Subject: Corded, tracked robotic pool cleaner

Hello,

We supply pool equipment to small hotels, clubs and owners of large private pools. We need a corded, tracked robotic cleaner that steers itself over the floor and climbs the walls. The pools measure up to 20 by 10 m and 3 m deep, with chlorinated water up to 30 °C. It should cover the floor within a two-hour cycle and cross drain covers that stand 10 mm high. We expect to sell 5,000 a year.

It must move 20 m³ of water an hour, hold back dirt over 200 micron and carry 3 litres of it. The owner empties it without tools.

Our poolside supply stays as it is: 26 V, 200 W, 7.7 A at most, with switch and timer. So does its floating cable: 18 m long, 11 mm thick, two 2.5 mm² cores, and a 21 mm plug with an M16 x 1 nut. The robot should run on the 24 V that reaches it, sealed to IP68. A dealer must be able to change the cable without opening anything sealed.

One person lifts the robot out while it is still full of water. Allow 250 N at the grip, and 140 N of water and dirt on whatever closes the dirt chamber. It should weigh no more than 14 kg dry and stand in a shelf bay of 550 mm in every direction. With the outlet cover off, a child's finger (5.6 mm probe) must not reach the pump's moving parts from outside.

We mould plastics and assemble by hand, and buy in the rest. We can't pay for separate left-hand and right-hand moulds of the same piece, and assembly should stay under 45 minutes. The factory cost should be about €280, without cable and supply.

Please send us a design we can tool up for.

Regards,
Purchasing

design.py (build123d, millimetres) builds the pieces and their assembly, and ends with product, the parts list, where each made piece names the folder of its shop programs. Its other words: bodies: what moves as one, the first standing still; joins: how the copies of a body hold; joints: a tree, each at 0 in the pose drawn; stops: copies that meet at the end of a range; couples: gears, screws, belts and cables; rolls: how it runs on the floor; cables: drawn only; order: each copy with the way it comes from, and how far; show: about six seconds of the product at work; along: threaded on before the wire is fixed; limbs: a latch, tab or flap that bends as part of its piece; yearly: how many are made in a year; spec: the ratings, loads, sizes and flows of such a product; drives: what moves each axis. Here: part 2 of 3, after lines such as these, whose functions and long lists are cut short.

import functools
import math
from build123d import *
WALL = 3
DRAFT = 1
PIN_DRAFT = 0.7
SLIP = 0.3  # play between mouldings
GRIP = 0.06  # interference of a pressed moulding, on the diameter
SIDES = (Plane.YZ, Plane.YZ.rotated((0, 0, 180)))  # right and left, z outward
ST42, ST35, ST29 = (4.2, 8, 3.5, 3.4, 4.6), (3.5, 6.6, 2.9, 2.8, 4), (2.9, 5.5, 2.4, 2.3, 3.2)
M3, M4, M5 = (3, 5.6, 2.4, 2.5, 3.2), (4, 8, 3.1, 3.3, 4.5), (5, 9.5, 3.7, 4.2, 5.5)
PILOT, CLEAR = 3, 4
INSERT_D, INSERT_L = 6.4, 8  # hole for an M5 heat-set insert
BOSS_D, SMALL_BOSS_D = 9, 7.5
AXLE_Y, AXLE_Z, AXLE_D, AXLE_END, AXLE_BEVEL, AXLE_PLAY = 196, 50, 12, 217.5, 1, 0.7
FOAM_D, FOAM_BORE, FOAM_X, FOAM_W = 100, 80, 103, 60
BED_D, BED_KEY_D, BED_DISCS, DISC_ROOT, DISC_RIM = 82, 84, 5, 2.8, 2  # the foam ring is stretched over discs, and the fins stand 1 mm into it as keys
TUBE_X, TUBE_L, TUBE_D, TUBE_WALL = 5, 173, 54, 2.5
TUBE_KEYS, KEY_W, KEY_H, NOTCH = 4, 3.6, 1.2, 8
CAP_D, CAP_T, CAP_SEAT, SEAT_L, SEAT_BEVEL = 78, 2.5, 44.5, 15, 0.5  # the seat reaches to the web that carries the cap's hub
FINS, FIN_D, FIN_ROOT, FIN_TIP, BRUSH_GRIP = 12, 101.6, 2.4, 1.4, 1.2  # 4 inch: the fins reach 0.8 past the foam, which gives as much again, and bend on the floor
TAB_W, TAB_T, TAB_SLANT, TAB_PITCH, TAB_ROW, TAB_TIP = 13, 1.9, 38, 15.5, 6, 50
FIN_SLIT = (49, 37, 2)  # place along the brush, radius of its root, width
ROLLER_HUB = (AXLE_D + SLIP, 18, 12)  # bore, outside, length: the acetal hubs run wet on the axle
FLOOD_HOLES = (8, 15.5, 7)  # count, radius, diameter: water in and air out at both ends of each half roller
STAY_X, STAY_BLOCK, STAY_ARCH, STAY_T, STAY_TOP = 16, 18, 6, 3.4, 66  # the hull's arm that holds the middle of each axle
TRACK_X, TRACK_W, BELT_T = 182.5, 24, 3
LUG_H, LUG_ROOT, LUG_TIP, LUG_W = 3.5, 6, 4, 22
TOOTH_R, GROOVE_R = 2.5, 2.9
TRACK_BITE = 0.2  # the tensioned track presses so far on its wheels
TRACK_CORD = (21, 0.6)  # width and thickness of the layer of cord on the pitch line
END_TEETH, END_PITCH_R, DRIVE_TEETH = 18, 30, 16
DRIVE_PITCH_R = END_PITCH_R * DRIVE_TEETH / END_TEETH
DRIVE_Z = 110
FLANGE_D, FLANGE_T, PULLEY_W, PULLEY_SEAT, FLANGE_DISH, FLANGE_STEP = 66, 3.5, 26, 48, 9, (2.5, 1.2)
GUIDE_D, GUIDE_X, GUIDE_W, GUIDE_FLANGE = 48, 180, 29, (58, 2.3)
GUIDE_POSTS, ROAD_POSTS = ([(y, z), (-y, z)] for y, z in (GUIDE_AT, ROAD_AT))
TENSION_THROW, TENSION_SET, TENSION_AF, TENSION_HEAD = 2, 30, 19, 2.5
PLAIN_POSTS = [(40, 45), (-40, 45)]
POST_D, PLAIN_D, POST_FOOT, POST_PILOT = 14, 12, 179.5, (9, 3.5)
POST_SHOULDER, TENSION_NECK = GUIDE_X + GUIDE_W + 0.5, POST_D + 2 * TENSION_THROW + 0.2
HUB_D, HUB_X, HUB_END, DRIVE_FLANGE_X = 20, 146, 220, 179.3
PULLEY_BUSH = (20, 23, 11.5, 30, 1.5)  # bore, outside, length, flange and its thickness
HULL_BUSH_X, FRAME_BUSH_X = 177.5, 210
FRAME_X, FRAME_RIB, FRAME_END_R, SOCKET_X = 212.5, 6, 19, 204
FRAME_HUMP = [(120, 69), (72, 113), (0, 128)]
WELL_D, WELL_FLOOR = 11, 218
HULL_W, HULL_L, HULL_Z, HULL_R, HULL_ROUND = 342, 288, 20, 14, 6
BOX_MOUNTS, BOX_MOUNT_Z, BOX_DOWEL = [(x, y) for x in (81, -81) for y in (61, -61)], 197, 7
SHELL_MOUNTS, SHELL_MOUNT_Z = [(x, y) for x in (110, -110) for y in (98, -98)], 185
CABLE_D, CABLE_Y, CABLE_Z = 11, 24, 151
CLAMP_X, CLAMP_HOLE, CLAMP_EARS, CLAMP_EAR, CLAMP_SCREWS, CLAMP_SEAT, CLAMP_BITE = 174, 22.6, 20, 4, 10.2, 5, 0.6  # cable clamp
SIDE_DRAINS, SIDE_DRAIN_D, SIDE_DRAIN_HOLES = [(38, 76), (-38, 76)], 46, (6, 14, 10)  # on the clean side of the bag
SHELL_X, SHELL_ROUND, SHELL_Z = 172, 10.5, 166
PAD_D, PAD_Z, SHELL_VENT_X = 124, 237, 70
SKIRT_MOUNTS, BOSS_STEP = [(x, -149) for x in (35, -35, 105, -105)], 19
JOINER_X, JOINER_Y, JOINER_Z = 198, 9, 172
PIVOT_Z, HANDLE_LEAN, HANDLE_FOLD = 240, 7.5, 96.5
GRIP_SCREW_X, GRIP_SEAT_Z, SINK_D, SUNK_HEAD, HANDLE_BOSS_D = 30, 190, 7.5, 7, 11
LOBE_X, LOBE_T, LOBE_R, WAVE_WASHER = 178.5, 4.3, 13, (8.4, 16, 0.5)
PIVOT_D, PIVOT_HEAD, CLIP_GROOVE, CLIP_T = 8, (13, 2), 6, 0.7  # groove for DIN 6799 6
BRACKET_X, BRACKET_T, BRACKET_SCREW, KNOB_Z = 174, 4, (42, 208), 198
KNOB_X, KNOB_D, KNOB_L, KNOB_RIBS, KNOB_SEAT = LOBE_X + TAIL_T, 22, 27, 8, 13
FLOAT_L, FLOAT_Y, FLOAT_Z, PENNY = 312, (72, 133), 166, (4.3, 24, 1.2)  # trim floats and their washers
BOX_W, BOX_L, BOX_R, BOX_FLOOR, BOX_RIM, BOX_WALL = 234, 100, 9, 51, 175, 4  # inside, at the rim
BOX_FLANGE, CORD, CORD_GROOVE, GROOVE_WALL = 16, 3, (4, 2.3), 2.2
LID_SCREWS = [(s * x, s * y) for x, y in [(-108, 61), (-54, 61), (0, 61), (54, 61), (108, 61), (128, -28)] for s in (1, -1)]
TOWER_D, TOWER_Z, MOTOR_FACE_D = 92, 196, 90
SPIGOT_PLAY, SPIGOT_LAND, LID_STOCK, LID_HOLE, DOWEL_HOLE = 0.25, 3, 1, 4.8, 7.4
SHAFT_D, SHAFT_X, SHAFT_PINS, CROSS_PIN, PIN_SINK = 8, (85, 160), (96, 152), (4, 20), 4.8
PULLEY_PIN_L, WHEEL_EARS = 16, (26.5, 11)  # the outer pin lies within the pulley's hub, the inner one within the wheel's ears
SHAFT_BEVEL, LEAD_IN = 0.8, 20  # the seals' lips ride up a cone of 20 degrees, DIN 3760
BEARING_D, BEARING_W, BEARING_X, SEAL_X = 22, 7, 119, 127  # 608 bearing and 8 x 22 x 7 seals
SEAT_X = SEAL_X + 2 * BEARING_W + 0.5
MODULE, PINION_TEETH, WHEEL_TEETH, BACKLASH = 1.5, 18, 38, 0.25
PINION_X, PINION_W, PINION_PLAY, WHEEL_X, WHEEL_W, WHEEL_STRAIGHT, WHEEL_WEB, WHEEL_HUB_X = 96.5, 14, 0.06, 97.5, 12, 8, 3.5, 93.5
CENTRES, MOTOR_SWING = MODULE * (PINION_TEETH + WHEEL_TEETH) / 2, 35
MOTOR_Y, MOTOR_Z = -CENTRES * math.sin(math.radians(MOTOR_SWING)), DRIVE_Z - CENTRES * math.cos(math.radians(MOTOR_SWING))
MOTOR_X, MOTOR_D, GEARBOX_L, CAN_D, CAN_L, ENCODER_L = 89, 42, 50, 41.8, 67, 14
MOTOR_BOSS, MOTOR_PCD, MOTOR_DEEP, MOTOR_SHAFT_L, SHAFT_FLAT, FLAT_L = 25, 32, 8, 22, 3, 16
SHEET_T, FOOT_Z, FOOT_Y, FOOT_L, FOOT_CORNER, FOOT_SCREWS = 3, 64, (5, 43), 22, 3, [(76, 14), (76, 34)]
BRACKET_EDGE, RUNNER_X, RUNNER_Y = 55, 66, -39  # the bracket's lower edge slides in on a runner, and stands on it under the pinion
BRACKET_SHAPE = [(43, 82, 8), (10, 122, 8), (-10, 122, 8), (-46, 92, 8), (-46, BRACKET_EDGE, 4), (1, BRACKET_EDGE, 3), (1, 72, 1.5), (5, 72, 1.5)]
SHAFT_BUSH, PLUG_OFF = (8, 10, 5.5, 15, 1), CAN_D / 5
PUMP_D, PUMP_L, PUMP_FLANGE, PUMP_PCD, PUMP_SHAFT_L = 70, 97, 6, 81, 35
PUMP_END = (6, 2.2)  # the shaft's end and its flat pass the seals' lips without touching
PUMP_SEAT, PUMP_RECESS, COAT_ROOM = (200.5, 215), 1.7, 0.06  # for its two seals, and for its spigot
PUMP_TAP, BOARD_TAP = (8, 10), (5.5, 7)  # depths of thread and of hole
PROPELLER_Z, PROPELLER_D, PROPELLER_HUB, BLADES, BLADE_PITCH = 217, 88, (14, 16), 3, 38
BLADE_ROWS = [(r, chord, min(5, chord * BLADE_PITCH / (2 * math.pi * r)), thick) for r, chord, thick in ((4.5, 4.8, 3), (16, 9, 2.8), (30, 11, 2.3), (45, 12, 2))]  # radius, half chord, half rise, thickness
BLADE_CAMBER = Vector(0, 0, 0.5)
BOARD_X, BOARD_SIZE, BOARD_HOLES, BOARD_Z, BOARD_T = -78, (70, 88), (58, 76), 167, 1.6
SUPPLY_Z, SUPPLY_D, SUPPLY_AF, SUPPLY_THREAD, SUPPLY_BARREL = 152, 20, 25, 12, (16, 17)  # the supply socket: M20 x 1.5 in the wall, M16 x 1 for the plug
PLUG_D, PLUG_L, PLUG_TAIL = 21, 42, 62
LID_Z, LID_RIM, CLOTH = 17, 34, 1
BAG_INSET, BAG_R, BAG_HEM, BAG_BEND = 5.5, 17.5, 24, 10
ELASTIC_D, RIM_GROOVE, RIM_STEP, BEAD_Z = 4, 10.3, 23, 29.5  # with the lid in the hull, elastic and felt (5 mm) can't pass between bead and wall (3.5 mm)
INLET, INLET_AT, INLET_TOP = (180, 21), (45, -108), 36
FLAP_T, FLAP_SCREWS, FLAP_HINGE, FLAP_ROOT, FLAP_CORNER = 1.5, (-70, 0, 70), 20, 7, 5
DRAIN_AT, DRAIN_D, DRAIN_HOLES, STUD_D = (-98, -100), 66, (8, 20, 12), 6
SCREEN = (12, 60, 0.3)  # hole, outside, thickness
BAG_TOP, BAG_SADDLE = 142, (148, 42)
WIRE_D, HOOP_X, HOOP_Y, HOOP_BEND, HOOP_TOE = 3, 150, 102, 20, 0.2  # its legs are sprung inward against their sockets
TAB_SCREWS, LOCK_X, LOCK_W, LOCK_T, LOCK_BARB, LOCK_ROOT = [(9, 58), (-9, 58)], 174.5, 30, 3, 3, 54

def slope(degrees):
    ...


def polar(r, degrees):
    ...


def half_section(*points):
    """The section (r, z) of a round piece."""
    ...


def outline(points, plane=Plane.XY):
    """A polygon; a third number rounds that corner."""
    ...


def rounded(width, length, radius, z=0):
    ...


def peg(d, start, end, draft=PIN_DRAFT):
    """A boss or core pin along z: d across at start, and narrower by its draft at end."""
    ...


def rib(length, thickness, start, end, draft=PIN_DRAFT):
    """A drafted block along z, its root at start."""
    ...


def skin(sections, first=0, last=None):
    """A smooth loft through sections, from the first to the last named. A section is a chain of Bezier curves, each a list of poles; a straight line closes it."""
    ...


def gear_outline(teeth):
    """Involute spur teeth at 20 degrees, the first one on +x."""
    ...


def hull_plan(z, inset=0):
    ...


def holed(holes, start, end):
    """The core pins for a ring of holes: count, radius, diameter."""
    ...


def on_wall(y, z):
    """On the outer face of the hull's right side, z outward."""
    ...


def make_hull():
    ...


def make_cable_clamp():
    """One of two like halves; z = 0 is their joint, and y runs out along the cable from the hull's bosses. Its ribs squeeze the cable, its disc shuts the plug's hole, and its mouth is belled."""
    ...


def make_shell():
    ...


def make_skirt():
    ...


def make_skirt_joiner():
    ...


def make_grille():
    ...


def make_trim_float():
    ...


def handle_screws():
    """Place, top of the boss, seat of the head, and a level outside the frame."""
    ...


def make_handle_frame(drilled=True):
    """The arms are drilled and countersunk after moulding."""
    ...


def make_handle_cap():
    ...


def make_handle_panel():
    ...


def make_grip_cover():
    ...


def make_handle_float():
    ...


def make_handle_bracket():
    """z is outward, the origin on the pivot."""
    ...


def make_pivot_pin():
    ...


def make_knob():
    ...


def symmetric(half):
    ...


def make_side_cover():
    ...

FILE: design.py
def make_side_frame():
    face, top = FRAME_X + WALL, FRAME_X + WALL + FRAME_RIB
    low, high, end = AXLE_Z - FRAME_END_R - 4, AXLE_Z + FRAME_END_R - 2, AXLE_Y + FRAME_END_R - 2
    shape = outline(symmetric([(end, low + 3, 16), (end, high, 16), *[(y, z if k else high, 20) for k, (y, z) in enumerate(FRAME_HUMP)]]) + [(-120, low, 20), (120, low, 20)], Plane.XY.offset(FRAME_X))
    with BuildPart() as frame:
        extrude(shape, top - FRAME_X, (0, 0, 1), taper=DRAFT)
        extrude(Pos(0, 0, top - FRAME_X) * Face(shape.outer_wire().offset_2d(-2.2)), FRAME_RIB, (0, 0, -1), taper=DRAFT, mode=Mode.SUBTRACT)
        for y, z, length, turn in [(0, 64, 340, 0), (0, 65, 74, 90), (82, 66, 76, 90), (-82, 66, 76, 90), (150, 47, 36, 90), (-150, 47, 36, 90)]:
            add(Location((y, z), turn) * rib(length, 2.2, face - 0.5, top - 0.5))
        with Locations((AXLE_Y, AXLE_Z), (-AXLE_Y, AXLE_Z)):  # axle sockets
            add([peg(AXLE_D + 7, FRAME_X + 1, SOCKET_X), peg(AXLE_D + 7, FRAME_X + 1, top - 0.5)])
            add(peg(AXLE_D + 0.45, SOCKET_X, AXLE_END + AXLE_PLAY), mode=Mode.SUBTRACT)
            add(peg(AXLE_D + 2, SOCKET_X, SOCKET_X + 1, 45), mode=Mode.SUBTRACT)
        with Locations((0, DRIVE_Z)):
            add([peg(PULLEY_BUSH[1] + 6, FRAME_X + 1, FRAME_BUSH_X), peg(PULLEY_BUSH[1] + 6, FRAME_X + 1, top - 0.5)])
            add(peg(PULLEY_BUSH[1], FRAME_BUSH_X, top, 0), mode=Mode.SUBTRACT)
        with Locations(*PLAIN_POSTS):
            pilot, deep = POST_PILOT
            add([peg(PLAIN_D + 0.4, FRAME_X + 1, POST_FOOT), peg(pilot, POST_FOOT, POST_FOOT - deep + SLIP, 5), peg(PLAIN_D, face, WELL_FLOOR)])
            add(peg(M5[CLEAR] + 0.9, WELL_FLOOR, POST_FOOT - deep), mode=Mode.SUBTRACT)
        with Locations(*ROAD_POSTS):  # collars for the hull's posts
            add(peg(POST_D + 4.5, FRAME_X, POST_SHOULDER) - peg(POST_D, POST_SHOULDER, FRAME_X, 6))
            add(peg(M5[CLEAR], face, FRAME_X, 0), mode=Mode.SUBTRACT)
        with Locations(*GUIDE_POSTS):  # seats of the tension pins
            add(peg(TENSION_NECK + 7, FRAME_X, POST_SHOULDER))
            add(peg(TENSION_NECK + SLIP, face, POST_SHOULDER, 0), mode=Mode.SUBTRACT)
        with BuildSketch(Plane.XY.offset(face)):
            with Locations(*GUIDE_POSTS):
                for turn in (0, 30):
                    RegularPolygon((TENSION_AF + SLIP) / 2, 6, major_radius=False, rotation=turn)
        extrude(amount=-TENSION_HEAD, mode=Mode.SUBTRACT)
    return frame.part


def make_tension_pin():
    """z = 0 is the face of the hull's boss, and the throw lies on +x. A flat screwdriver turns it by its slot, and its screw draws its pilot down on the insert."""
    (pilot, deep), shoulder, top = POST_PILOT, POST_SHOULDER - POST_FOOT, FRAME_X + WALL - POST_FOOT
    with BuildPart() as pin:
        add([peg(pilot, 0, -deep, 3), Pos(TENSION_THROW, 0) * peg(POST_D, shoulder, 0), peg(TENSION_NECK, top - TENSION_HEAD, shoulder)])
        with BuildSketch(Plane.XY.offset(top)):
            RegularPolygon(TENSION_AF / 2, 6, major_radius=False)
        extrude(amount=-TENSION_HEAD)
        with BuildSketch(Plane.XY.offset(top)):
            with Locations((TENSION_THROW, 0)):
                SlotCenterToCenter(2 * TENSION_THROW, M5[CLEAR] + 1)
        extrude(amount=WALL - top, taper=PIN_DRAFT, mode=Mode.SUBTRACT)
        add(peg(M5[CLEAR], top, -deep, 0), mode=Mode.SUBTRACT)
    return pin.part


TENSION_TURNS = (TENSION_SET, 180 - TENSION_SET)
GUIDE_CENTRES = [tuple(Vector(p) + polar(TENSION_THROW, turn))[:2] for p, turn in zip(GUIDE_POSTS, TENSION_TURNS)]


@functools.cache
def track_path():
    """The pitch line: for each wheel its centre, radius (negative outside the loop), and the angles at which the track arrives and leaves, counter-clockwise."""
    guide, road = TRACK_BITE - (GUIDE_D / 2 + LUG_H + BELT_T / 2), GUIDE_D / 2 + TOOTH_R + BELT_T / 2
    wheels = [((0, DRIVE_Z), DRIVE_PITCH_R), (GUIDE_CENTRES[1], guide), ((-AXLE_Y, AXLE_Z), END_PITCH_R), (ROAD_POSTS[1], road),
              (ROAD_POSTS[0], road), ((AXLE_Y, AXLE_Z), END_PITCH_R), (GUIDE_CENTRES[0], guide)]
    normals = []
    for (a, ra), (b, rb) in zip(wheels, wheels[1:] + wheels[:1]):
        normals.append(math.degrees(math.atan2(b[1] - a[1], b[0] - a[0]) - math.acos((ra - rb) / math.dist(a, b))))
    return [(Vector(c), r, normals[k - 1], normals[k - 1] + (normals[k] - normals[k - 1]) % math.copysign(360, r)) for k, (c, r) in enumerate(wheels)]


def track_line(out):
    """The closed line that lies so far outside the pitch line."""
    path, edges = track_path(), []
    for (c, r, come, go), (c2, r2, come2, _) in zip(path, path[1:] + path[:1]):
        edges += [Edge.make_three_point_arc(*(c + polar(r + out, a) for a in (come, (come + go) / 2, go))), Edge.make_line(c + polar(r + out, go), c2 + polar(r2 + out, come2))]
    return edges


@functools.cache
def track_teeth(shift=0):
    """Place and outward angle of each tooth, or of a point so many pitches further, from the top of the drive pulley on."""
    edges, path = track_line(0), track_path()
    length = sum(e.length for e in edges)
    count, teeth = 2 * round(length / (4 * math.pi * END_PITCH_R / END_TEETH)), []
    for k in range(count):
        s, i = ((k + shift) * length / count + edges[0].length / 2) % length, 0
        while s > edges[i].length:
            s, i = s - edges[i].length, i + 1
        c, r, come, go = path[i // 2]
        angle = go if i % 2 else come + (go - come) * s / edges[i].length
        teeth.append((c + polar(r, angle) + polar(s * (i % 2), angle + 90), angle))
    return teeth


def pulley_turn(centre):
    """The angle at which the pulley on that centre has a groove."""
    on = [(p, a) for p, a in track_teeth() if (p - Vector(centre)).length < END_PITCH_R + 0.01]
    return min(on, key=lambda t: (t[0] - sum((p for p, _ in on), Vector()) / len(on)).length)[1]


def make_track_cord():
    width, thick = TRACK_CORD
    with BuildPart() as cord:
        extrude(Face(Wire(track_line(thick / 2)), [Wire(track_line(-thick / 2))]), width / 2, both=True)
    return cord.part


def make_track():
    """z = 0 is the middle of its width. It has 100 teeth, which come to the pulleys' pitch under its tension."""
    places = [Location(p, (0, 0, angle)) for p, angle in track_teeth()]
    with BuildPart() as track:
        with BuildSketch():
            add(Face(Wire(track_line(BELT_T / 2)), [Wire(track_line(-BELT_T / 2))]))
            with Locations(*[at * Pos(-BELT_T / 2, 0) for at in places]):
                Circle(TOOTH_R)
            with Locations(*[Location(p, (0, 0, angle)) for p, angle in track_teeth(0.5)[::2]]):  # prints of the noses that the cord is wound on
                add(outline([(-BELT_T, -0.6), (0, -0.6), (0, 0.6), (-BELT_T, 0.6)]), mode=Mode.SUBTRACT)
        extrude(amount=TRACK_W / 2, both=True)
        with BuildSketch():
            with Locations(*places[::2]):
                tip = BELT_T / 2 + LUG_H
                add(outline([(0, -LUG_ROOT / 2), (tip, -LUG_TIP / 2), (tip, LUG_TIP / 2), (0, LUG_ROOT / 2)]))
        extrude(amount=LUG_W / 2, both=True)
        add(make_track_cord(), mode=Mode.SUBTRACT)
    return track.part


def make_guide_wheel():
    """Its bore is widest at the flange, as its post or pin is at the root."""
    r, (flange, thick), web = GUIDE_D / 2, GUIDE_FLANGE, GUIDE_W / 2
    bore = (POST_D + SLIP) / 2
    hub = bore + 2.7
    with BuildPart() as wheel:
        revolve(half_section((bore + 0.5, 0), (hub, 0), (hub + 0.2, web - 1.5), (r - 3, web - 1.5), (r - 2.7, 0), (flange / 2, 0), (flange / 2, thick), (r + 0.15, thick), (r - 0.2, GUIDE_W - 0.6),
                             (r - 0.7, GUIDE_W), (r - 2.8, GUIDE_W), (r - 3.1, web + 1.5), (hub + 0.1, web + 1.5), (hub - 0.1, GUIDE_W), (bore - GUIDE_W * slope(PIN_DRAFT), GUIDE_W), (bore, 0.5)), Axis.Z)
    return wheel.part


def toothed_rim(teeth, pitch_r, start, end):
    with BuildPart() as rim:
        add(peg(2 * (pitch_r + TRACK_BITE) - BELT_T, start, end))
        with PolarLocations(pitch_r - BELT_T / 2, teeth):
            add(peg(2 * GROOVE_R + 0.6, end, start), mode=Mode.SUBTRACT)
    return rim.part


def pin_slot(mouth, pin, length):
    """The slot for a cross pin of that length that lies along x, at z = pin; it opens downward, its floor is round, and its shut ends tie its two walls together."""
    width, reach = CROSS_PIN[0] + 0.15, length / 2 + SLIP
    return rib(2 * reach, width, pin, mouth, -PIN_DRAFT) + SIDES[0] * Pos(0, pin) * peg(width, reach, -reach, 0)


def make_drive_pulley():
    """z = 0 is the inner face of its flange."""
    inner, outer, top = HUB_X - DRIVE_FLANGE_X, HUB_END - DRIVE_FLANGE_X, FRAME_BUSH_X - PULLEY_BUSH[4] - 0.2 - DRIVE_FLANGE_X
    with BuildPart() as pulley:
        add(peg(2 * DRIVE_PITCH_R + 3, 0, WALL, 0))
        add(toothed_rim(DRIVE_TEETH, DRIVE_PITCH_R, WALL, top))
        add(peg(2 * DRIVE_PITCH_R - 12, top, WALL), mode=Mode.SUBTRACT)
        journal = HUB_D / 2 - 0.1
        revolve(half_section((0, inner), (journal - 0.6, inner), (journal - 0.3, inner + 0.6), (journal, 0), (journal + 1.4, WALL), (journal + 1, top), (journal, top), (journal - 0.14, outer - 0.6), (journal - 0.7, outer), (0, outer)), Axis.Z)
        with PolarLocations(16, 4):
            add(rib(12, 2.2, WALL, top - 4))
        add([peg(SHAFT_D + 1, inner, inner + 16), peg(HUB_D - 5, outer, inner + 19)], mode=Mode.SUBTRACT)  # the shaft floats in the hub
        add(pin_slot(inner, SHAFT_PINS[1] + 0.5 - DRIVE_FLANGE_X, PULLEY_PIN_L), mode=Mode.SUBTRACT)
    return pulley.part


def make_end_pulley():
    """z = 0 is the end of the roller tube."""
    spigot, top = TUBE_D - 2 * TUBE_WALL + GRIP, FLANGE_T + PULLEY_W
    with BuildPart() as pulley:
        add(peg(FLANGE_D, 0, FLANGE_T, DRAFT))
        fillet(pulley.edges().group_by(Axis.Z)[-1].filter_by(GeomType.CIRCLE), 1.5)
        add(toothed_rim(END_TEETH, END_PITCH_R, FLANGE_T, top))
        add(peg(spigot, 0, -12))
        chamfer(pulley.edges().group_by(Axis.Z)[0], 0.6)
        with PolarLocations(TUBE_D / 2 - 2, TUBE_KEYS, 45):  # lugs for the tube's notches
            add(rib(3.4, NOTCH - 0.1, 0, 0.3 - NOTCH))
        add([peg(PULLEY_SEAT, top, FLANGE_T), peg(spigot - 5, FLANGE_T, -12)], mode=Mode.SUBTRACT)
    return pulley.part


def roller_hub(face, end):
    """The section of a hub from the web's side at face round its bore to its other end."""
    bore, hub, way = ROLLER_HUB[0] / 2, ROLLER_HUB[1] / 2, math.copysign(1, end - face)
    wide = bore + ROLLER_HUB[2] * slope(0.5)
    return [(hub, face), (bore + 0.5, face), (bore, face + 0.5 * way), (wide, end - 0.5 * way), (wide + 0.5, end), (hub, end)]


def make_pulley_flange():
    """z = 0 is the end of the pulley."""
    r, seat, hub, (step, deep) = FLANGE_D / 2, (PULLEY_SEAT + GRIP) / 2, ROLLER_HUB[1] / 2, FLANGE_STEP
    web, face = FLANGE_T - FLANGE_DISH, SOCKET_X - 0.5 - (TUBE_X + TUBE_L + FLANGE_T + PULLEY_W)
    foot = seat + (web - WALL) * slope(PIN_DRAFT)
    with BuildPart() as flange:
        revolve(half_section(*roller_hub(face, face - ROLLER_HUB[2]), (hub + 0.15, web - WALL), (foot - 0.6, web - WALL), (foot, web - WALL + 0.6), (seat, 0), (r, 0), (r, FLANGE_T - deep - 0.5), (r - 0.5, FLANGE_T - deep),
                             (r - step, FLANGE_T - deep), (r - step - 0.3, FLANGE_T), (seat - WALL + 0.3, FLANGE_T), (seat - WALL, web), (hub + 0.1, web)), Axis.Z)
        add(holed(FLOOD_HOLES, web, web - WALL), mode=Mode.SUBTRACT)
    return flange.part


def make_roller_cap():
    """z = 0 is the end of the roller tube; it is dished round the hull's stay."""
    seat, hub, face = (CAP_SEAT + GRIP) / 2, ROLLER_HUB[1] / 2, STAY_X + SLIP - TUBE_X
    web, back = face + 1, face + 1 + CAP_T
    foot = seat - back * slope(PIN_DRAFT)
    with BuildPart() as cap:
        revolve(half_section(*roller_hub(face, face + ROLLER_HUB[2]), (hub + 0.15, back), (foot - 0.6, back), (foot, back - 0.6), (seat, 0), (CAP_D / 2, 0), (CAP_D / 2, -CAP_T), (seat - CAP_T + 0.1, -CAP_T),
                             (foot - CAP_T, web), (hub + 0.1, web)), Axis.Z)
        add(holed(FLOOD_HOLES, web, back), mode=Mode.SUBTRACT)
    return cap.part


def tube_r(z):
    return TUBE_D / 2 - (TUBE_L - z) * slope(PIN_DRAFT)


def tube_key(grow=0):
    section = lambda z, w: Wire.make_polygon([(tube_r(z) + a, b * (w / 2 + grow), z) for a, b in ((-1, -1), (KEY_H + grow, -1), (KEY_H + grow, 1), (-1, 1))])
    return Solid.make_loft([section(0, KEY_W - 2.2), section(TUBE_L, KEY_W + 2.2)], True)


def make_roller_tube():
    with BuildPart() as tube:
        seat = [(CAP_SEAT / 2 - z * slope(PIN_DRAFT), z) for z in (SEAT_L, SEAT_BEVEL)]
        revolve(half_section(*seat, (CAP_SEAT / 2 + SEAT_BEVEL, 0), (tube_r(0), 0), (TUBE_D / 2, TUBE_L), (TUBE_D / 2 - TUBE_WALL, TUBE_L), (tube_r(SEAT_L) - TUBE_WALL, SEAT_L)), Axis.Z)
        with PolarLocations(0, TUBE_KEYS):
            add(tube_key())
        with PolarLocations(TUBE_D / 2, TUBE_KEYS, 45):
            add(rib(4 * TUBE_WALL, NOTCH, TUBE_L, TUBE_L - NOTCH), mode=Mode.SUBTRACT)
    return tube.part


def make_brush():
    ring, length = FOAM_X - TUBE_X, TUBE_L - 0.5
    with BuildPart() as brush:
        add(peg(2 * (tube_r(length) + WALL), length, 0))
        with BuildSketch():
            with PolarLocations(0, FINS):
                add(outline([(tube_r(0), -FIN_ROOT / 2), (FIN_D / 2, -FIN_TIP / 2), (FIN_D / 2, FIN_TIP / 2), (tube_r(0), FIN_ROOT / 2)]))
        extrude(amount=length)
        revolve(half_section((BED_KEY_D / 2, ring), (FIN_D, ring), (FIN_D, ring + FOAM_W), (BED_KEY_D / 2, ring + FOAM_W)), Axis.Z, mode=Mode.SUBTRACT)  # bed of the foam ring
        for z in (ring + (k + 0.5) * FOAM_W / BED_DISCS for k in range(BED_DISCS)):
            flank = [(tube_r(0), DISC_ROOT / 2), (BED_D / 2 - 0.5, DISC_RIM / 2), (BED_D / 2, DISC_RIM / 2 - 0.5)]
            revolve(half_section(*[(r, z - h) for r, h in flank], *[(r, z + h) for r, h in flank[::-1]]), Axis.Z)
        z, root, wide = FIN_SLIT
        revolve(half_section((root, z - 0.7), (FIN_D / 2 + 1, z - wide / 2), (FIN_D / 2 + 1, z + wide / 2), (root, z + 0.7)), Axis.Z, mode=Mode.SUBTRACT)
        row = [10 + k * TAB_PITCH for k in range(TAB_ROW)] + [(ring + FOAM_W + length) / 2]
        tabs = [Plane.YZ * Location((0, z), 90 + TAB_SLANT * (-1) ** k) * rib(TAB_W, TAB_T, tube_r(0), TAB_TIP, DRAFT) for k, z in enumerate(row)]
        with PolarLocations(0, FINS, 180 / FINS):
            add(tabs)
        add(peg(TUBE_D - BRUSH_GRIP, TUBE_L, 0), mode=Mode.SUBTRACT)
        with PolarLocations(0, TUBE_KEYS):
            add(tube_key(0.05), mode=Mode.SUBTRACT)
    return brush.part


def make_foam_ring():
    with BuildPart() as ring:
        Cylinder(FOAM_D / 2, FOAM_W, align=(Align.CENTER, Align.CENTER, Align.MIN))
        Hole(FOAM_BORE / 2)
    return ring.part


def make_axle():
    with BuildPart() as axle:
        Cylinder(AXLE_D / 2, 2 * AXLE_END)
        chamfer(axle.edges().filter_by(GeomType.CIRCLE), AXLE_BEVEL)
    return axle.part


# ---------------------------------------------------------------- motor unit

def box_plan(z, out=0):
    """The inside of the motor box at height z, or a line so far outside it."""
    out -= (BOX_RIM - z) * slope(DRAFT)
    return rounded(BOX_W + 2 * out, BOX_L + 2 * out, BOX_R + out, z)


def box_x(z, out=0):
    return BOX_W / 2 + out - (BOX_RIM - z) * slope(DRAFT)


def make_motor_box(bored=True):
    """The seats for bearings and seals are bored after moulding."""
    (groove, deep), down = CORD_GROOVE, (0, 0, -1)
    ledge, feet = BOX_RIM - deep, [Pos(s * x, s * y) for x, y in FOOT_SCREWS for s in (1, -1)]
    with BuildPart() as box:
        extrude(box_plan(ledge, BOX_WALL), ledge - BOX_FLOOR + BOX_WALL, down, taper=DRAFT)
        extrude(box_plan(ledge, BOX_FLANGE), BOX_WALL, down, taper=DRAFT)
        for out in (0, GROOVE_WALL + groove):  # the two walls of the O-ring's groove
            extrude(box_plan(ledge, out + GROOVE_WALL) - box_plan(ledge, out), deep, (0, 0, 1))
        extrude(box_plan(ledge), ledge - BOX_FLOOR, down, taper=DRAFT, mode=Mode.SUBTRACT)
        with Locations(*LID_SCREWS):
            add([peg(BOSS_D, ledge - 1, BOX_RIM), peg(BOSS_D, ledge - 1, BOX_RIM - 17)])
        with Locations(*BOX_MOUNTS):
            add(peg(BOSS_D, ledge - 1, BOX_RIM))
            add(peg(ST42[CLEAR], BOX_RIM, ledge - BOX_WALL), mode=Mode.SUBTRACT)
        saddles = [Pos(s * 5, s * MOTOR_Y) * rib(WALL, 20, BOX_FLOOR, MOTOR_Z - MOTOR_D / 2) for s in (1, -1)]
        end, back, (foot_x, foot_y) = box_x(BOX_FLOOR, 1), box_plan(BOX_FLOOR, 1).bounding_box().max.Y, FOOT_SCREWS[0]
        ties = [Pos((x + end) / 2, y) * rib(end - x, WALL, BOX_FLOOR, top) for x, y, top in [*[(*p, FOOT_Z - 1) for p in FOOT_SCREWS], (RUNNER_X, RUNNER_Y, BRACKET_EDGE)]]
        ties.append(Pos(foot_x, (foot_y + back) / 2) * rib(WALL, back - foot_y, BOX_FLOOR, FOOT_Z - 1))
        add([half * tie for half in HALVES for tie in ties])  # the runners, and ribs that tie the brackets' bosses to the walls
        add([*saddles, *[at * peg(BOSS_D, BOX_FLOOR, FOOT_Z) for at in feet], *[side * Pos(0, DRIVE_Z) * peg(BEARING_D + 2 * BOX_WALL, box_x(DRIVE_Z, 2), SEAT_X) for side in SIDES]])
        seat = peg(BEARING_D, SEAT_X, BEARING_X, 0) if bored else peg(BEARING_D - 0.3, SEAT_X, BEARING_X)
        seat += [peg(BEARING_D + 1, SEAT_X, SEAT_X - 2, 22), peg(BEARING_D - 4, BEARING_X, box_x(DRIVE_Z, -1), 0)]
        seats = [side * Pos(0, DRIVE_Z) * seat for side in SIDES]
        pilots = [Pos(p) * peg(ST42[PILOT], BOX_RIM, BOX_RIM - 14) for p in LID_SCREWS] + [at * peg(ST42[PILOT], FOOT_Z, BOX_FLOOR) for at in feet]
        add([*seats, *pilots, SIDES[0] * Pos(CABLE_Y, SUPPLY_Z) * peg(SUPPLY_D + 0.5, box_x(SUPPLY_Z, BOX_WALL + 1), box_x(SUPPLY_Z, -1), 0)], mode=Mode.SUBTRACT)
    return box.part


def board_posts():
    return [(BOARD_X + a * BOARD_HOLES[0] / 2, b * BOARD_HOLES[1] / 2) for a in (1, -1) for b in (1, -1)]


def pump_holes():
    return [polar(PUMP_PCD / 2, 45 + 90 * k) for k in range(4)]


def make_box_lid(machined=True):
    """It carries the heat of the pump motor and of the box's air into the water. Its sealing face, spigot, motor face, seats and holes are cut after casting."""
    top, roof, stock, draft = BOX_RIM + BOX_WALL, TOWER_Z + BOX_WALL, 0 if machined else LID_STOCK, 2 * DRAFT
    with BuildPart() as lid:
        extrude(box_plan(BOX_RIM, BOX_FLANGE), BOX_WALL, (0, 0, 1), taper=draft)
        extrude(box_plan(BOX_RIM, LID_STOCK - SPIGOT_PLAY), 2 * SPIGOT_LAND, (0, 0, -1), taper=15)  # spigot with its lead-in
        land = box_plan(BOX_RIM, BOX_FLANGE) - box_plan(BOX_RIM, -SPIGOT_PLAY)
        if machined:
            extrude(land, 2 * SPIGOT_LAND, (0, 0, -1), mode=Mode.SUBTRACT)
        else:
            extrude(land, stock, (0, 0, -1))
        extrude(box_plan(BOX_RIM, -4), 7, (0, 0, -1), taper=-draft, mode=Mode.SUBTRACT)
        ribs = [Pos(s * 86, 0) * rib(74, 3.4, top, top + 9, draft) for s in (1, -1)]
        add([peg(TOWER_D + 2 * BOX_WALL, top, roof, draft), peg(BEARING_D + 2 * BOX_WALL + 0.5, roof, PUMP_SEAT[1], draft), *ribs,
             *[Pos(p) * peg(BOSS_D, roof - 1, TOWER_Z + 14, draft) for p in pump_holes()], *[Pos(p) * peg(SMALL_BOSS_D - 0.5, BOX_RIM, BOARD_Z, draft) for p in board_posts()]])
        add(peg(TOWER_D, BOX_RIM, TOWER_Z, draft), mode=Mode.SUBTRACT)
        if not machined:
            add(peg(MOTOR_FACE_D - 1, TOWER_Z, TOWER_Z - stock, 20))
        seat, cast = BEARING_D - 2 * stock, 0 if machined else draft
        add([peg(seat, *PUMP_SEAT[::-1], cast), peg(seat + COAT_ROOM, TOWER_Z - stock, TOWER_Z + PUMP_RECESS, cast), peg(SHAFT_D + 2, TOWER_Z, PUMP_SEAT[0], 3 * DRAFT), peg(BEARING_D + 1, PUMP_SEAT[1], PUMP_SEAT[1] - 4, 22)], mode=Mode.SUBTRACT)
        if machined:
            add([Pos(p) * peg(d, top, BOX_RIM, 0) for places, d in ((LID_SCREWS, LID_HOLE), (BOX_MOUNTS, DOWEL_HOLE)) for p in places], mode=Mode.SUBTRACT)
            for places, z, screw, (tapped, drilled) in ((pump_holes(), TOWER_Z, M4, PUMP_TAP), (board_posts(), BOARD_Z, M3, BOARD_TAP)):
                with Locations(*places):
                    add([peg(screw[0], z, z + tapped, 0), peg(screw[PILOT], z, z + drilled, 0)], mode=Mode.SUBTRACT)
    return lid.part


def make_motor_bracket():
    """x and y are the robot's y and z; z = 0 is the face that the motor is screwed to."""
    (near, far), bend, t = FOOT_Y, FOOT_Z + 2 * SHEET_T, SHEET_T
    with BuildPart() as bracket:
        extrude(outline([(far, bend), *BRACKET_SHAPE, (near, bend)]), t, (0, 0, 1))
        with BuildSketch(Plane.YZ.offset(near)):  # the bend and the foot
            with Locations((bend, -t)):
                Circle(2 * t)
                Circle(t, mode=Mode.SUBTRACT)
                Rectangle(2 * t, 2 * t, align=(Align.MAX, Align.MIN), mode=Mode.INTERSECT)
        extrude(amount=far - near)
        extrude(outline([(near, -t), (far, -t), (far, -FOOT_L, FOOT_CORNER), (near, -FOOT_L, FOOT_CORNER)], Plane.XZ.offset(-FOOT_Z)), t, (0, 1, 0))
        with BuildSketch():
            with Locations((MOTOR_Y, MOTOR_Z)):
                Circle(MOTOR_BOSS / 2 + 0.05)
                for turn in (45, -45):
                    SlotCenterToCenter(MOTOR_PCD, M4[CLEAR], rotation=turn)
            with Locations((0, DRIVE_Z)):
                Circle(SHAFT_BUSH[1] / 2)
        extrude(amount=t, mode=Mode.SUBTRACT)
        with BuildSketch(Plane.XZ.offset(-FOOT_Z)):
            with Locations(*[(y, x - MOTOR_X) for x, y in FOOT_SCREWS]):
                Circle(ST42[CLEAR] / 2)
        extrude(amount=-t, mode=Mode.SUBTRACT)
    return bracket.part


def flatted(d=SHAFT_D, flat=SHAFT_FLAT, play=0):
    """The section of a motor shaft with its flat."""
    with BuildSketch() as section:
        Circle((d + play) / 2)
        with Locations((flat + play / 2, 0)):
            Rectangle(d, d, align=(Align.MIN, Align.CENTER), mode=Mode.SUBTRACT)
    return section.sketch


def make_pinion():
    """The shaft's flat drives it; retaining compound keeps it in place."""
    with BuildPart() as pinion:
        extrude(gear_outline(PINION_TEETH) - flatted(play=PINION_PLAY), PINION_W, (0, 0, 1))
    return pinion.part


def make_gear_wheel():
    """z = 0 is the inner face of its teeth. They have no draft over 8 mm, and are relieved beyond."""
    foot, end, web, rim = WHEEL_HUB_X - WHEEL_X, BEARING_X - 0.4 - WHEEL_X, WHEEL_WEB, MODULE * WHEEL_TEETH - 10
    with BuildPart() as wheel:
        extrude(gear_outline(WHEEL_TEETH), WHEEL_STRAIGHT, (0, 0, 1))
        extrude(Pos(0, 0, WHEEL_STRAIGHT) * gear_outline(WHEEL_TEETH), WHEEL_W - WHEEL_STRAIGHT, (0, 0, 1), taper=1.5)
        add([peg(rim, 0, web - 1.5, 2 * DRAFT), peg(rim, WHEEL_W, web + 1.5, 2 * DRAFT)], mode=Mode.SUBTRACT)
        add([peg(14, web, foot), rib(*WHEEL_EARS, web, foot), peg(13.5, web, WHEEL_W), peg(12.4, WHEEL_W, end)])  # hub, with ears for the cross pin
        add([peg(SHAFT_D + 0.3, foot, web), peg(SHAFT_D + 0.55, end, web), pin_slot(foot, SHAFT_PINS[0] - WHEEL_X, CROSS_PIN[1])], mode=Mode.SUBTRACT)
    return wheel.part


def make_output_shaft():
    """The outer cross hole passes the seals' lips, so both its mouths are countersunk."""
    (start, end), r, lead = SHAFT_X, SHAFT_D / 2, SHAFT_BEVEL / slope(LEAD_IN)
    with BuildPart() as shaft:
        revolve(half_section((0, 0), (r - SHAFT_BEVEL, 0), (r, lead), (r, end - start - lead), (r - SHAFT_BEVEL, end - start), (0, end - start)), Axis.Z)
        with Locations(*[(0, 0, x - start) for x in SHAFT_PINS]):
            Cylinder(CROSS_PIN[0] / 2 - 0.01, 2 * SHAFT_D, rotation=(0, 90, 0), mode=Mode.SUBTRACT)
        add([side * Pos(0, SHAFT_PINS[1] - start) * peg(PIN_SINK, r, r - 1, 45) for side in SIDES], mode=Mode.SUBTRACT)
    return shaft.part

def blade_section(r, chord, rise, thick):
    mid = PROPELLER_HUB[1] / 2
    low, high = Vector(r, chord, mid - rise), Vector(r, -chord, mid + rise)
    up = Vector(0, 0, thick / 2 * math.hypot(chord, rise) / chord)
    return [[low + up * 0.5, (low + high) / 2 + up * 1.5 - BLADE_CAMBER, high + up * 0.5], [high + up * 0.5, high - up * 0.5], [high - up * 0.5, (low + high) / 2 - up * 1.5 - BLADE_CAMBER, low - up * 0.5]]


def make_propeller():
    """It turns counter-clockwise, seen from above, which throws the water upward and tightens its screw. At 2900 rpm it moves 20 m3/h against 6 kPa, and takes 0.30 N m with the seals' drag."""
    hub, high = PROPELLER_HUB
    with BuildPart() as propeller:
        add([peg(hub, high / 2, 0), peg(hub, high / 2, high)])
        blade = skin([blade_section(*row) for row in BLADE_ROWS]) & peg(PROPELLER_D, 0, high, 0)
        with PolarLocations(0, BLADES):
            add(blade)
        extrude(flatted(*PUMP_END, 0.4), TOWER_Z + PUMP_SHAFT_L - PROPELLER_Z, taper=PIN_DRAFT, mode=Mode.SUBTRACT)
        add(peg(M3[CLEAR], high, 0, 0), mode=Mode.SUBTRACT)
    return propeller.part


def make_board():
    with BuildPart() as board:
        extrude(rounded(*BOARD_SIZE, 3), BOARD_T)
        with GridLocations(*BOARD_HOLES, 2, 2):
            Hole(M3[CLEAR] / 2)
    return board.part


# ---------------------------------------------------------------- bottom lid and filter

HALVES = (Rot(0, 0, 0), Rot(0, 0, 180))


def bag_plan(z, inset):
    """The outline of the lid's rim and of the bag, so far inside the hull's mouth."""
    return rounded(HULL_W - 2 * inset, HULL_L - 2 * inset, BAG_R - inset, z)


def make_bottom_lid():
    (length, width), (x, y), bead = INLET, INLET_AT, BAG_INSET + CLOTH + 0.2
    rim = [(HULL_Z, 2.9), (HULL_Z + 1.3, 3.7), (RIM_STEP, 4.4), (RIM_STEP + 0.3, RIM_GROOVE), (BEAD_Z - 0.3, RIM_GROOVE), (BEAD_Z, bead), (BEAD_Z + 1.5, bead + 0.1), (LID_RIM, RIM_GROOVE)]
    screws, sockets = [Pos(x + along, y + FLAP_HINGE) for along in FLAP_SCREWS], [Pos(s * (HOOP_X + HOOP_TOE), -HOOP_Y) for s in (1, -1)]
    with BuildPart() as lid:
        extrude(hull_plan(HULL_Z), HULL_Z - LID_Z, (0, 0, -1), taper=10)
        add(rib(2 * (LOCK_X - SLIP), LOCK_W, HULL_Z, LID_Z, DRAFT))  # ears for the lock tabs
        loft([bag_plan(*row) for row in rim], ruled=True)  # a step that centres it in the hull, the groove for the bag's elastic, and the bead over that
        extrude(bag_plan(HULL_Z, RIM_GROOVE + WALL), LID_RIM - HULL_Z, (0, 0, 1), taper=-DRAFT, mode=Mode.SUBTRACT)
        extrude(bag_plan(LID_Z, bead) - bag_plan(LID_Z, RIM_GROOVE), HULL_Z - LID_Z, (0, 0, 1), mode=Mode.SUBTRACT)  # the step is cored from below
        chimney = extrude(Pos(x, y) * rounded(length + 2 * WALL, width + 2 * WALL, 7, HULL_Z), INLET_TOP - HULL_Z, (0, 0, 1), taper=DRAFT, mode=Mode.PRIVATE)
        raised = [chimney, Pos(x, y + FLAP_HINGE) * rib(length, 2, HULL_Z, INLET_TOP), *[at * peg(SMALL_BOSS_D, HULL_Z, INLET_TOP) for at in screws], *[at * peg(SMALL_BOSS_D + 0.5, HULL_Z, LID_RIM) for at in sockets],
                  Pos(0, -55) * rib(HULL_W - 2 * RIM_GROOVE - WALL, 2, HULL_Z, HULL_Z + 9), Pos(55, 0) * rib(2, 110, HULL_Z, HULL_Z + 8)]
        add([half * shape for half in HALVES for shape in raised])
        slot = extrude(Pos(x, y) * rounded(length + 0.7, width + 0.7, 4.5, LID_Z), INLET_TOP - LID_Z, (0, 0, 1), taper=DRAFT, mode=Mode.PRIVATE)
        drain = [Pos(DRAIN_AT) * pin for pin in [peg(STUD_D, LID_Z, HULL_Z, 0), *holed(DRAIN_HOLES, LID_Z, HULL_Z)]]
        bores = [at * peg(ST35[PILOT], INLET_TOP, HULL_Z + 1) for at in screws] + [at * peg(WIRE_D + HOOP_TOE, LID_RIM, HULL_Z, 0) for at in sockets]
        add([half * shape for half in HALVES for shape in [slot, *drain, *bores]], mode=Mode.SUBTRACT)
    return lid.part


def make_inlet_flap():
    """The origin lies under its middle screw."""
    length, reach = INLET[0] + 12, FLAP_HINGE + INLET[1] / 2 + 5
    with BuildPart() as flap:
        extrude(Pos(0, (7 - reach) / 2) * rounded(length, reach + 7, FLAP_CORNER), FLAP_T)
        with Locations(*[(x, 0) for x in FLAP_SCREWS]):
            Hole(ST35[CLEAR] / 2)
    return flap.part


def make_flap_strip():
    with BuildPart() as strip:
        extrude(rounded(INLET[0], 10, 4), WALL, taper=DRAFT)
        with Locations(*[(x, 0) for x in FLAP_SCREWS]):
            Hole(ST35[CLEAR] / 2)
    return strip.part


def make_drain_valve(d=DRAIN_D):
    """z = 0 is the outer face of the wall. The pump's suction holds it shut."""
    r, neck = STUD_D / 2, WALL
    with BuildPart() as valve:
        revolve(half_section((0, -2.4), (r + 3, -2.4), (d / 2, -1.2), (d / 2, 0), (r, 0), (r, neck), (r + 0.7, neck), (r + 0.7, neck + 0.6), (r - 1.5, neck + 5), (0, neck + 5)), Axis.Z)
    return valve.part


def make_drain_screen():
    """Mesh over the drain holes, so that the dirt stays in when the robot is lifted out."""
    hole, outside, thick = SCREEN
    with BuildPart() as screen:
        extrude(Face(Wire.make_circle(outside / 2)), thick)
        Hole(hole / 2)
    return screen.part


def saddle_line(under=0):
    """The top of the bag from its middle to beyond its rear wall (y, z, corner radius), or a line so far under it."""
    width, floor = BAG_SADDLE
    return [(width / 2 + under, floor - under, BAG_BEND + under), (width / 2 + under, BAG_TOP - under, BAG_BEND + CLOTH - under), (HULL_L / 2, BAG_TOP - under)]


def under_saddle(under=0):
    return Solid.extrude(outline(symmetric([*saddle_line(under), (HULL_L / 2, BAG_HEM)]), Plane.YZ.offset(-HULL_W / 2)), (HULL_W, 0, 0))


def make_filter_bag():
    """The bag's top panel: one flat strip, which dips under the motor box."""
    with BuildPart() as panel:
        extrude(bag_plan(BAG_HEM, BAG_INSET + CLOTH), BAG_TOP, (0, 0, 1))
        add(under_saddle() - under_saddle(CLOTH), mode=Mode.INTERSECT)
    return panel.part


def make_bag_wall():
    """The front half of the bag's wall: one flat panel."""
    with BuildPart() as wall:
        extrude(bag_plan(BAG_HEM, BAG_INSET) - bag_plan(BAG_HEM, BAG_INSET + CLOTH), BAG_TOP, (0, 0, 1))
        add(under_saddle(), mode=Mode.INTERSECT)
        split(bisect_by=Plane.XZ)
    return wall.part


HOOP_H = BAG_TOP - CLOTH - WIRE_D / 2 - HULL_Z


def make_bag_support():
    with BuildPart() as hoop:
        with BuildLine() as path:
            FilletPolyline((-HOOP_X, 0, 0), (-HOOP_X, 0, HOOP_H), (HOOP_X, 0, HOOP_H), (HOOP_X, 0, 0), radius=HOOP_BEND)
        with BuildSketch():
            with Locations((-HOOP_X, 0)):
                Circle(WIRE_D / 2)
        sweep(path=path.line)
    return hoop.part


def make_lock_tab():
    """x and y are the robot's y and z; z = 0 is the face that bears on the hull."""
    top, nose = TAB_SCREWS[0][1] + 7, -LOCK_BARB - SLIP
    with BuildPart() as tab:
        extrude(outline([(LOCK_W / 2, top, 5), (-LOCK_W / 2, top, 5), (-LOCK_W / 2, LID_Z - 5, 3), (LOCK_W / 2, LID_Z - 5, 3)]), LOCK_T, (0, 0, 1), taper=DRAFT)  # it ends 12 mm above the floor, clear of a drain cover
        hook = extrude(outline([(LID_Z, 0), (LID_Z - 0.05, nose), (LID_Z - 1, nose), (LID_Z - 4.5, 0)], Plane.YZ), LOCK_W / 2, both=True, mode=Mode.PRIVATE)
        add(hook & rib(LOCK_W - 4, 4 * LID_Z, 0, nose, DRAFT))
        with Locations(*TAB_SCREWS):
            Hole(ST29[CLEAR] / 2)
    return tab.part


# ---------------------------------------------------------------- bought parts

def make_screw(kind=ST42, length=16):
    """Cross-recessed pan head; tapping screws are pointed."""
    d, head, high = kind[:3]
    tip, point = (0.38 * d, 0.12 * d) if kind in (M3, M4, M5) else (0.1 * d, 0.8 * d)
    with BuildPart() as screw:
        revolve(half_section((0, -length), (tip, -length), (d / 2, point - length), (d / 2, 0), (head / 2, 0), (head / 2, 0.5 * high), (0.44 * head, 0.8 * high), (0.31 * head, high), (0, high)), Axis.Z)
        with BuildSketch(Plane.XY.offset(high)):
            Rectangle(d, 0.22 * d)
            Rectangle(0.22 * d, d)
        extrude(amount=-0.6 * high, mode=Mode.SUBTRACT)
    return screw.part


def make_sunk_screw(length=19):
    """The top of its head lies on z = 0."""
    r, head = ST35[0] / 2, SUNK_HEAD / 2
    with BuildPart() as screw:
        revolve(half_section((0, -length), (0.2 * r, -length), (r, 1.6 * r - length), (r, r - head), (head, 0), (0, 0)), Axis.Z)
        with BuildSketch():
            Rectangle(2 * r, 0.44 * r)
            Rectangle(0.44 * r, 2 * r)
        extrude(amount=-1.2, mode=Mode.SUBTRACT)
    return screw.part


def make_knob_screw():
    with BuildPart() as screw:
        with BuildSketch():
            RegularPolygon(4, 6, major_radius=False)
        extrude(amount=3.5)
        add(peg(M5[0], 0, -30, 0))
    return screw.part


def make_ring(bore=4, outside=9, high=1):
    with BuildPart() as ring:
        revolve(half_section((bore / 2, 0), (outside / 2, 0), (outside / 2, high), (bore / 2, high)), Axis.Z)
    return ring.part


def make_insert():
    """Its knurl, 7.1 across, is melted into the wall of its hole; a plain sleeve."""
    r = INSERT_D / 2 + 0.04
    with BuildPart() as insert:
        revolve(half_section((M5[0] / 2, 0), (M5[0] / 2, -INSERT_L), (r - 0.3, -INSERT_L), (r, 0.6 - INSERT_L), (r, 0)), Axis.Z)
    return insert.part


def make_bush(size=PULLEY_BUSH):
    """The flange stands on z = 0."""
    bore, outside, length, flange, thick = size[0] / 2 + 0.03, size[1] / 2, size[2], size[3] / 2, size[4]
    with BuildPart() as bush:
        revolve(half_section((bore, thick - length), (outside - 0.45, thick - length), (outside, thick + 0.8 - length), (outside, 0), (flange, 0), (flange, thick), (bore + 0.3, thick), (bore, thick - 0.3)), Axis.Z)
    return bush.part


def make_cross_pin(length=CROSS_PIN[1]):
    with BuildPart() as pin:
        Cylinder(CROSS_PIN[0] / 2, length, align=(Align.CENTER, Align.CENTER, Align.MIN))
        chamfer(pin.edges().filter_by(GeomType.CIRCLE), 0.4)
    return pin.part


def make_clip():
    with BuildPart() as clip:
        with BuildSketch():
            Circle(6)
            Circle(CLIP_GROOVE / 2, mode=Mode.SUBTRACT)
            Rectangle(12, 0.88 * CLIP_GROOVE, align=(Align.MIN, Align.CENTER), mode=Mode.SUBTRACT)
        extrude(amount=CLIP_T)
    return clip.part


def make_shaft_seal():
    """The open side, with the spring, faces the water at +z."""
    r, h, w = SHAFT_D / 2, (BEARING_D - SHAFT_D) / 2, BEARING_W
    case = [(0.93, 0), (1, 0.1), (1, 0.9), (0.93, 1), (0.76, 1), (0.72, 0.95), (0.72, 0.28)]
    lip = [(0.3, 0.28), (0.25, 0.42), (0.3, 0.56), (0.42, 0.66), (0.36, 0.88), (0.3, 0.95), (0.23, 0.95), (0, 0.72), (0.205, 0.28), (0.22, 0)]
    with BuildPart() as seal:
        revolve(half_section(*[(r + a * h, b * w) for a, b in case + lip]), Axis.Z)
    return seal.part


def make_loop(plan, d):
    """A round cord along the outline of a face."""
    path = plan.outer_wire()
    with BuildPart() as loop:
        with BuildSketch(Plane(path @ 0, z_dir=path % 0)):
            Circle(d / 2)
        sweep(path=path)
    return loop.part


def make_box_seal():
    return make_loop(box_plan(BOX_RIM, GROOVE_WALL + CORD / 2).moved(Pos(0, 0, -BOX_RIM)), CORD)


def make_bag_elastic():
    return make_loop(bag_plan(0, (BAG_INSET + CLOTH + RIM_GROOVE) / 2), ELASTIC_D)


def make_supply_socket():
    """Its sealing ring lies between z = 0 and 1; the two contacts are potted in it."""
    barrel, high = SUPPLY_BARREL
    with BuildPart() as socket:
        add([peg(SUPPLY_D, -SUPPLY_THREAD, 1, 0), peg(barrel, 1, high, 0)])
        with BuildSketch(Plane.XY.offset(1)):
            RegularPolygon(SUPPLY_AF / 2, 6, major_radius=False)
        extrude(amount=4.5)
        add(peg(barrel - 4, high, 8, 0), mode=Mode.SUBTRACT)
        with Locations((0, 2.7), (0, -2.7)):
            add(peg(2, 8, high - 2, 0))
    return socket.part


def make_supply_plug():
    """Coupling nut, moulded-on body and the first length of the cable; the origin is that of its socket."""
    r, (barrel, high) = PLUG_D / 2, SUPPLY_BARREL
    with BuildPart() as plug:
        revolve(half_section((barrel / 2, 7), (r - 0.5, 7), (r, 7.5), (r, 22), (r - 1.5, 22), (r - 1.5, 33), (CABLE_D / 2 + 1, PLUG_L), (CABLE_D / 2, PLUG_L), (CABLE_D / 2, PLUG_TAIL), (0, PLUG_TAIL), (0, high), (barrel / 2, high)), Axis.Z)
        with PolarLocations(r + 0.4, 12):
            add(peg(2, 7, 20, 0), mode=Mode.SUBTRACT)
    return plug.part


def make_socket_nut():
    with BuildPart() as nut:
        with BuildSketch():
            RegularPolygon(SUPPLY_AF / 2 + 0.5, 6, major_radius=False)
            Circle(SUPPLY_D / 2, mode=Mode.SUBTRACT)
        extrude(amount=-6)
    return nut.part


def make_gearbox():
    """The front face lies on z = 0."""
    with BuildPart() as box:
        add(peg(MOTOR_D, 0, -GEARBOX_L, 0))
        chamfer(box.edges().filter_by(GeomType.CIRCLE), 0.4)
        with BuildSketch(Plane.XY.offset(-MOTOR_DEEP - 1), Plane.XY.offset(2 - GEARBOX_L)):  # joints of front cover, ring gear and motor flange
            Circle(MOTOR_D / 2)
            Circle(MOTOR_D / 2 - 0.4, mode=Mode.SUBTRACT)
        extrude(amount=0.5, mode=Mode.SUBTRACT)
        add(peg(MOTOR_BOSS, 0, 2.5, 0))
        with PolarLocations(MOTOR_PCD / 2, 4, 45):
            Cylinder(M4[0] / 2, 2 * MOTOR_DEEP, mode=Mode.SUBTRACT)
        Cylinder(SHAFT_D / 2 + 0.1, 2 * MOTOR_DEEP, mode=Mode.SUBTRACT)
    return box.part


def make_gear_motor():
    end = -GEARBOX_L - CAN_L
    with BuildPart() as motor:
        add(peg(CAN_D, -GEARBOX_L, end, 0))
        fillet(motor.edges().group_by(Axis.Z)[0], 0.03 * CAN_D)
        with Locations((0, 0, end + 0.45 * CAN_L)):  # flux ring
            Cylinder(CAN_D / 2 + 0.08, 0.6 * CAN_L)
        add(peg(0.9 * CAN_D, end, end - ENCODER_L, 0))  # encoder
        with Locations((0, -PLUG_OFF, end - ENCODER_L - 2)):  # six-way socket
            Box(15, 5, 5)
        with Locations((0, -PLUG_OFF, end - ENCODER_L - 3)):
            Box(13, 3.6, 4, mode=Mode.SUBTRACT)
    return motor.part


def make_gear_motor_shaft():
    with BuildPart() as shaft:
        add(peg(SHAFT_D, -MOTOR_DEEP, MOTOR_SHAFT_L, 0))
        chamfer(shaft.edges().group_by(Axis.Z)[-1], 0.4)
        with Locations((SHAFT_FLAT + SHAFT_D / 2, 0, MOTOR_SHAFT_L - FLAT_L / 2)):
            Box(SHAFT_D, SHAFT_D, FLAT_L, mode=Mode.SUBTRACT)
    return shaft.part


def make_pump_motor():
    """The flange's face lies on z = 0."""
    r = PUMP_D / 2
    with BuildPart() as motor:
        revolve(half_section((SHAFT_D / 2 + 0.1, -8), (SHAFT_D / 2 + 0.1, 1.5), (BEARING_D / 2 - 0.02, 1.5), (BEARING_D / 2 - 0.02, 0), (r + 3, 0), (r + 3, -PUMP_FLANGE), (r, -PUMP_FLANGE), (r, 11 - PUMP_L), (r - 3, 8 - PUMP_L),
                             (15, 8 - PUMP_L), (14, -PUMP_L), (0, -PUMP_L), (0, -8)), Axis.Z)
        with PolarLocations(PUMP_PCD / 2, 4, 45):
            add(peg(BOSS_D, 0, -PUMP_FLANGE, 0))
            add(peg(ST42[CLEAR], 0, -PUMP_FLANGE, 0), mode=Mode.SUBTRACT)
    return motor.part


def make_pump_shaft():
    shoulder, step = PROPELLER_Z - TOWER_Z, (SHAFT_D - PUMP_END[0]) / 2
    cone = shoulder - step / slope(LEAD_IN)
    with BuildPart() as shaft:
        add([peg(SHAFT_D, -8, cone, 0), peg(SHAFT_D, cone, shoulder, LEAD_IN)])
        extrude(Pos(0, 0, shoulder) * flatted(*PUMP_END), PUMP_SHAFT_L - shoulder)
        add(peg(M3[0], PUMP_SHAFT_L, PUMP_SHAFT_L - 8, 0), mode=Mode.SUBTRACT)
    return shaft.part


# ---------------------------------------------------------------- places

def on_side(y, z, x, turn=0):
    """On the right side of the robot, z outward."""
    return SIDES[0].location * Location((y, z, x), turn)


def both(*places):
    """The right side's places, then the left side's."""
    return [half * place for half in HALVES for place in places]


OVER = Rot(180, 0, 0)
HANDLE = Location((0, 0, PIVOT_Z), (-HANDLE_LEAN, 0, 0))
HANDLE_SEATS = [HANDLE * (at * Pos(0, 0, seat)) * OVER for at, top, seat, end in handle_screws()]
ROLLERS = both(*[on_side(y, AXLE_Z, TUBE_X, pulley_turn((y, AXLE_Z))) for y in (-AXLE_Y, AXLE_Y)])
FLANGE_AT = Pos(0, 0, TUBE_L + FLANGE_T + PULLEY_W)
DRIVE_TURN, MESH = pulley_turn((0, DRIVE_Z)), 90 - MOTOR_SWING
PINION_TURN = MESH + ((MESH + 180 - DRIVE_TURN) * WHEEL_TEETH / 360 % 1 - 0.5) * 360 / PINION_TEETH
SUPPLY = on_side(CABLE_Y, SUPPLY_Z, box_x(SUPPLY_Z, BOX_WALL)) * Rot(DRAFT, 0, 0)
CLAMP_HALVES = [Location((CLAMP_X, CABLE_Y, CABLE_Z), -90) * Rot(0, turn, 0) for turn in (0, 180)]
TRACKS = both(on_side(0, 0, TRACK_X + TRACK_W / 2))
FLAP = Pos(INLET_AT[0], INLET_AT[1] + FLAP_HINGE, INLET_TOP)
BRACKET_HOLES = [BRACKET_SCREW, (-BRACKET_SCREW[0], BRACKET_SCREW[1])]


def on_drive(x):
    return on_side(0, DRIVE_Z, x, DRIVE_TURN)


if __name__ == "__main__":
    def copies(piece, places):
        return [place * piece for place in places]

    assembly = Compound(children=[
        Location() * make_hull(),  # Hull-1
        Location() * make_shell(),  # Shell-1
        *copies(make_skirt(), HALVES),  # Skirt half
        *copies(make_skirt_joiner(), both(Pos(JOINER_X, 0, JOINER_Z - 2))),  # Skirt joiner
        *copies(make_screw(ST35, 9.5), both(*[Pos(JOINER_X, y, JOINER_Z - 2) * OVER for y in (JOINER_Y, -JOINER_Y)])),  # Joiner screw
        *copies(make_screw(ST35, 32), both(*[Pos(*p, SHELL_Z - WALL) * OVER for p in SKIRT_MOUNTS])),  # Skirt screw
        Pos(0, 0, PAD_Z) * make_grille(),  # Outlet grille-1
        *copies(make_trim_float(), HALVES),  # Trim float
        *copies(make_ring(*PENNY), [Pos(*p, SHELL_MOUNT_Z) * OVER for p in SHELL_MOUNTS]),  # Float washer
        *copies(make_screw(ST42, 38), [Pos(*p, SHELL_MOUNT_Z - PENNY[2]) * OVER for p in SHELL_MOUNTS]),  # Shell screw
        *copies(make_insert(), both(*[on_side(*p, x) for places, x in ((GUIDE_POSTS + PLAIN_POSTS, POST_FOOT - POST_PILOT[1]), (ROAD_POSTS, FRAME_X), (BRACKET_HOLES + [(0, KNOB_Z)], BRACKET_X)) for p in places])),  # Insert
        *copies(make_drain_valve(SIDE_DRAIN_D), both(*[on_wall(*p) * OVER for p in SIDE_DRAINS])),  # Side valve
        SUPPLY * make_supply_plug(),  # Supply plug-1
        *copies(make_cable_clamp(), CLAMP_HALVES),  # Cable clamp
        *copies(make_screw(ST35, 13), [at * Pos(CLAMP_SCREWS, 0, CLAMP_SEAT) for at in CLAMP_HALVES] + [on_side(CABLE_Y + way * CLAMP_EARS, CABLE_Z, CLAMP_X + CLAMP_EAR) for way in (1, -1)]),  # Clamp screw

        HANDLE * make_handle_frame(),  # Handle frame-1
        HANDLE * make_grip_cover(),  # Grip cover-1
        *copies(make_handle_cap(), [HANDLE * half for half in HALVES]),  # Handle cap
        *copies(make_handle_panel(), [HANDLE * half for half in HALVES]),  # Handle panel
        *copies(make_handle_float(), [HANDLE * half for half in HALVES]),  # Handle float
        *copies(make_sunk_screw(), HANDLE_SEATS[:4]),  # Arm screw
        *copies(make_screw(ST35, 16), HANDLE_SEATS[4:]),  # Grip screw
        *copies(make_handle_bracket(), both(on_side(0, PIVOT_Z, BRACKET_X))),  # Handle bracket
        *copies(make_pivot_pin(), both(on_side(0, PIVOT_Z, BRACKET_X))),  # Pivot pin
        *copies(make_clip(), both(on_side(0, PIVOT_Z, LOBE_X + LOBE_T, 90))),  # Pivot clip
        *copies(make_ring(*WAVE_WASHER), both(on_side(0, PIVOT_Z, BRACKET_X + BRACKET_T))),  # Wave washer
        *copies(make_screw(M5, 12), both(*[on_side(*p, BRACKET_X + BRACKET_T) for p in BRACKET_HOLES])),  # Bracket screw
        *copies(make_knob(), both(on_side(0, KNOB_Z, KNOB_X))),  # Knob
        *copies(make_knob_screw(), both(on_side(0, KNOB_Z, KNOB_X + KNOB_SEAT))),  # Knob screw

        *copies(make_side_cover(), both(on_side(0, 0, 0))),  # Side cover
        *copies(make_side_frame(), both(on_side(0, 0, 0))),  # Side frame
        *copies(make_screw(M5, 50), both(*[on_side(*p, WELL_FLOOR) for p in GUIDE_POSTS + PLAIN_POSTS])),  # Side screw
        *copies(make_screw(M5, 12), both(*[on_side(*p, WELL_FLOOR) for p in ROAD_POSTS])),  # Post screw
        *copies(make_track(), TRACKS),  # Track
        *copies(make_track_cord(), TRACKS),  # Track cord
        *copies(make_guide_wheel(), both(*[on_side(*p, GUIDE_X + GUIDE_W) * OVER for p in GUIDE_CENTRES], *[on_side(*p, GUIDE_X) for p in ROAD_POSTS])),  # Guide wheel
        *copies(make_tension_pin(), both(*[on_side(*p, POST_FOOT, turn) for p, turn in zip(GUIDE_POSTS, TENSION_TURNS)])),  # Tension pin
        *copies(make_drive_pulley(), both(on_drive(DRIVE_FLANGE_X))),  # Drive pulley
        *copies(make_bush(PULLEY_BUSH), both(on_drive(HULL_BUSH_X), on_drive(FRAME_BUSH_X) * OVER)),  # Pulley bush
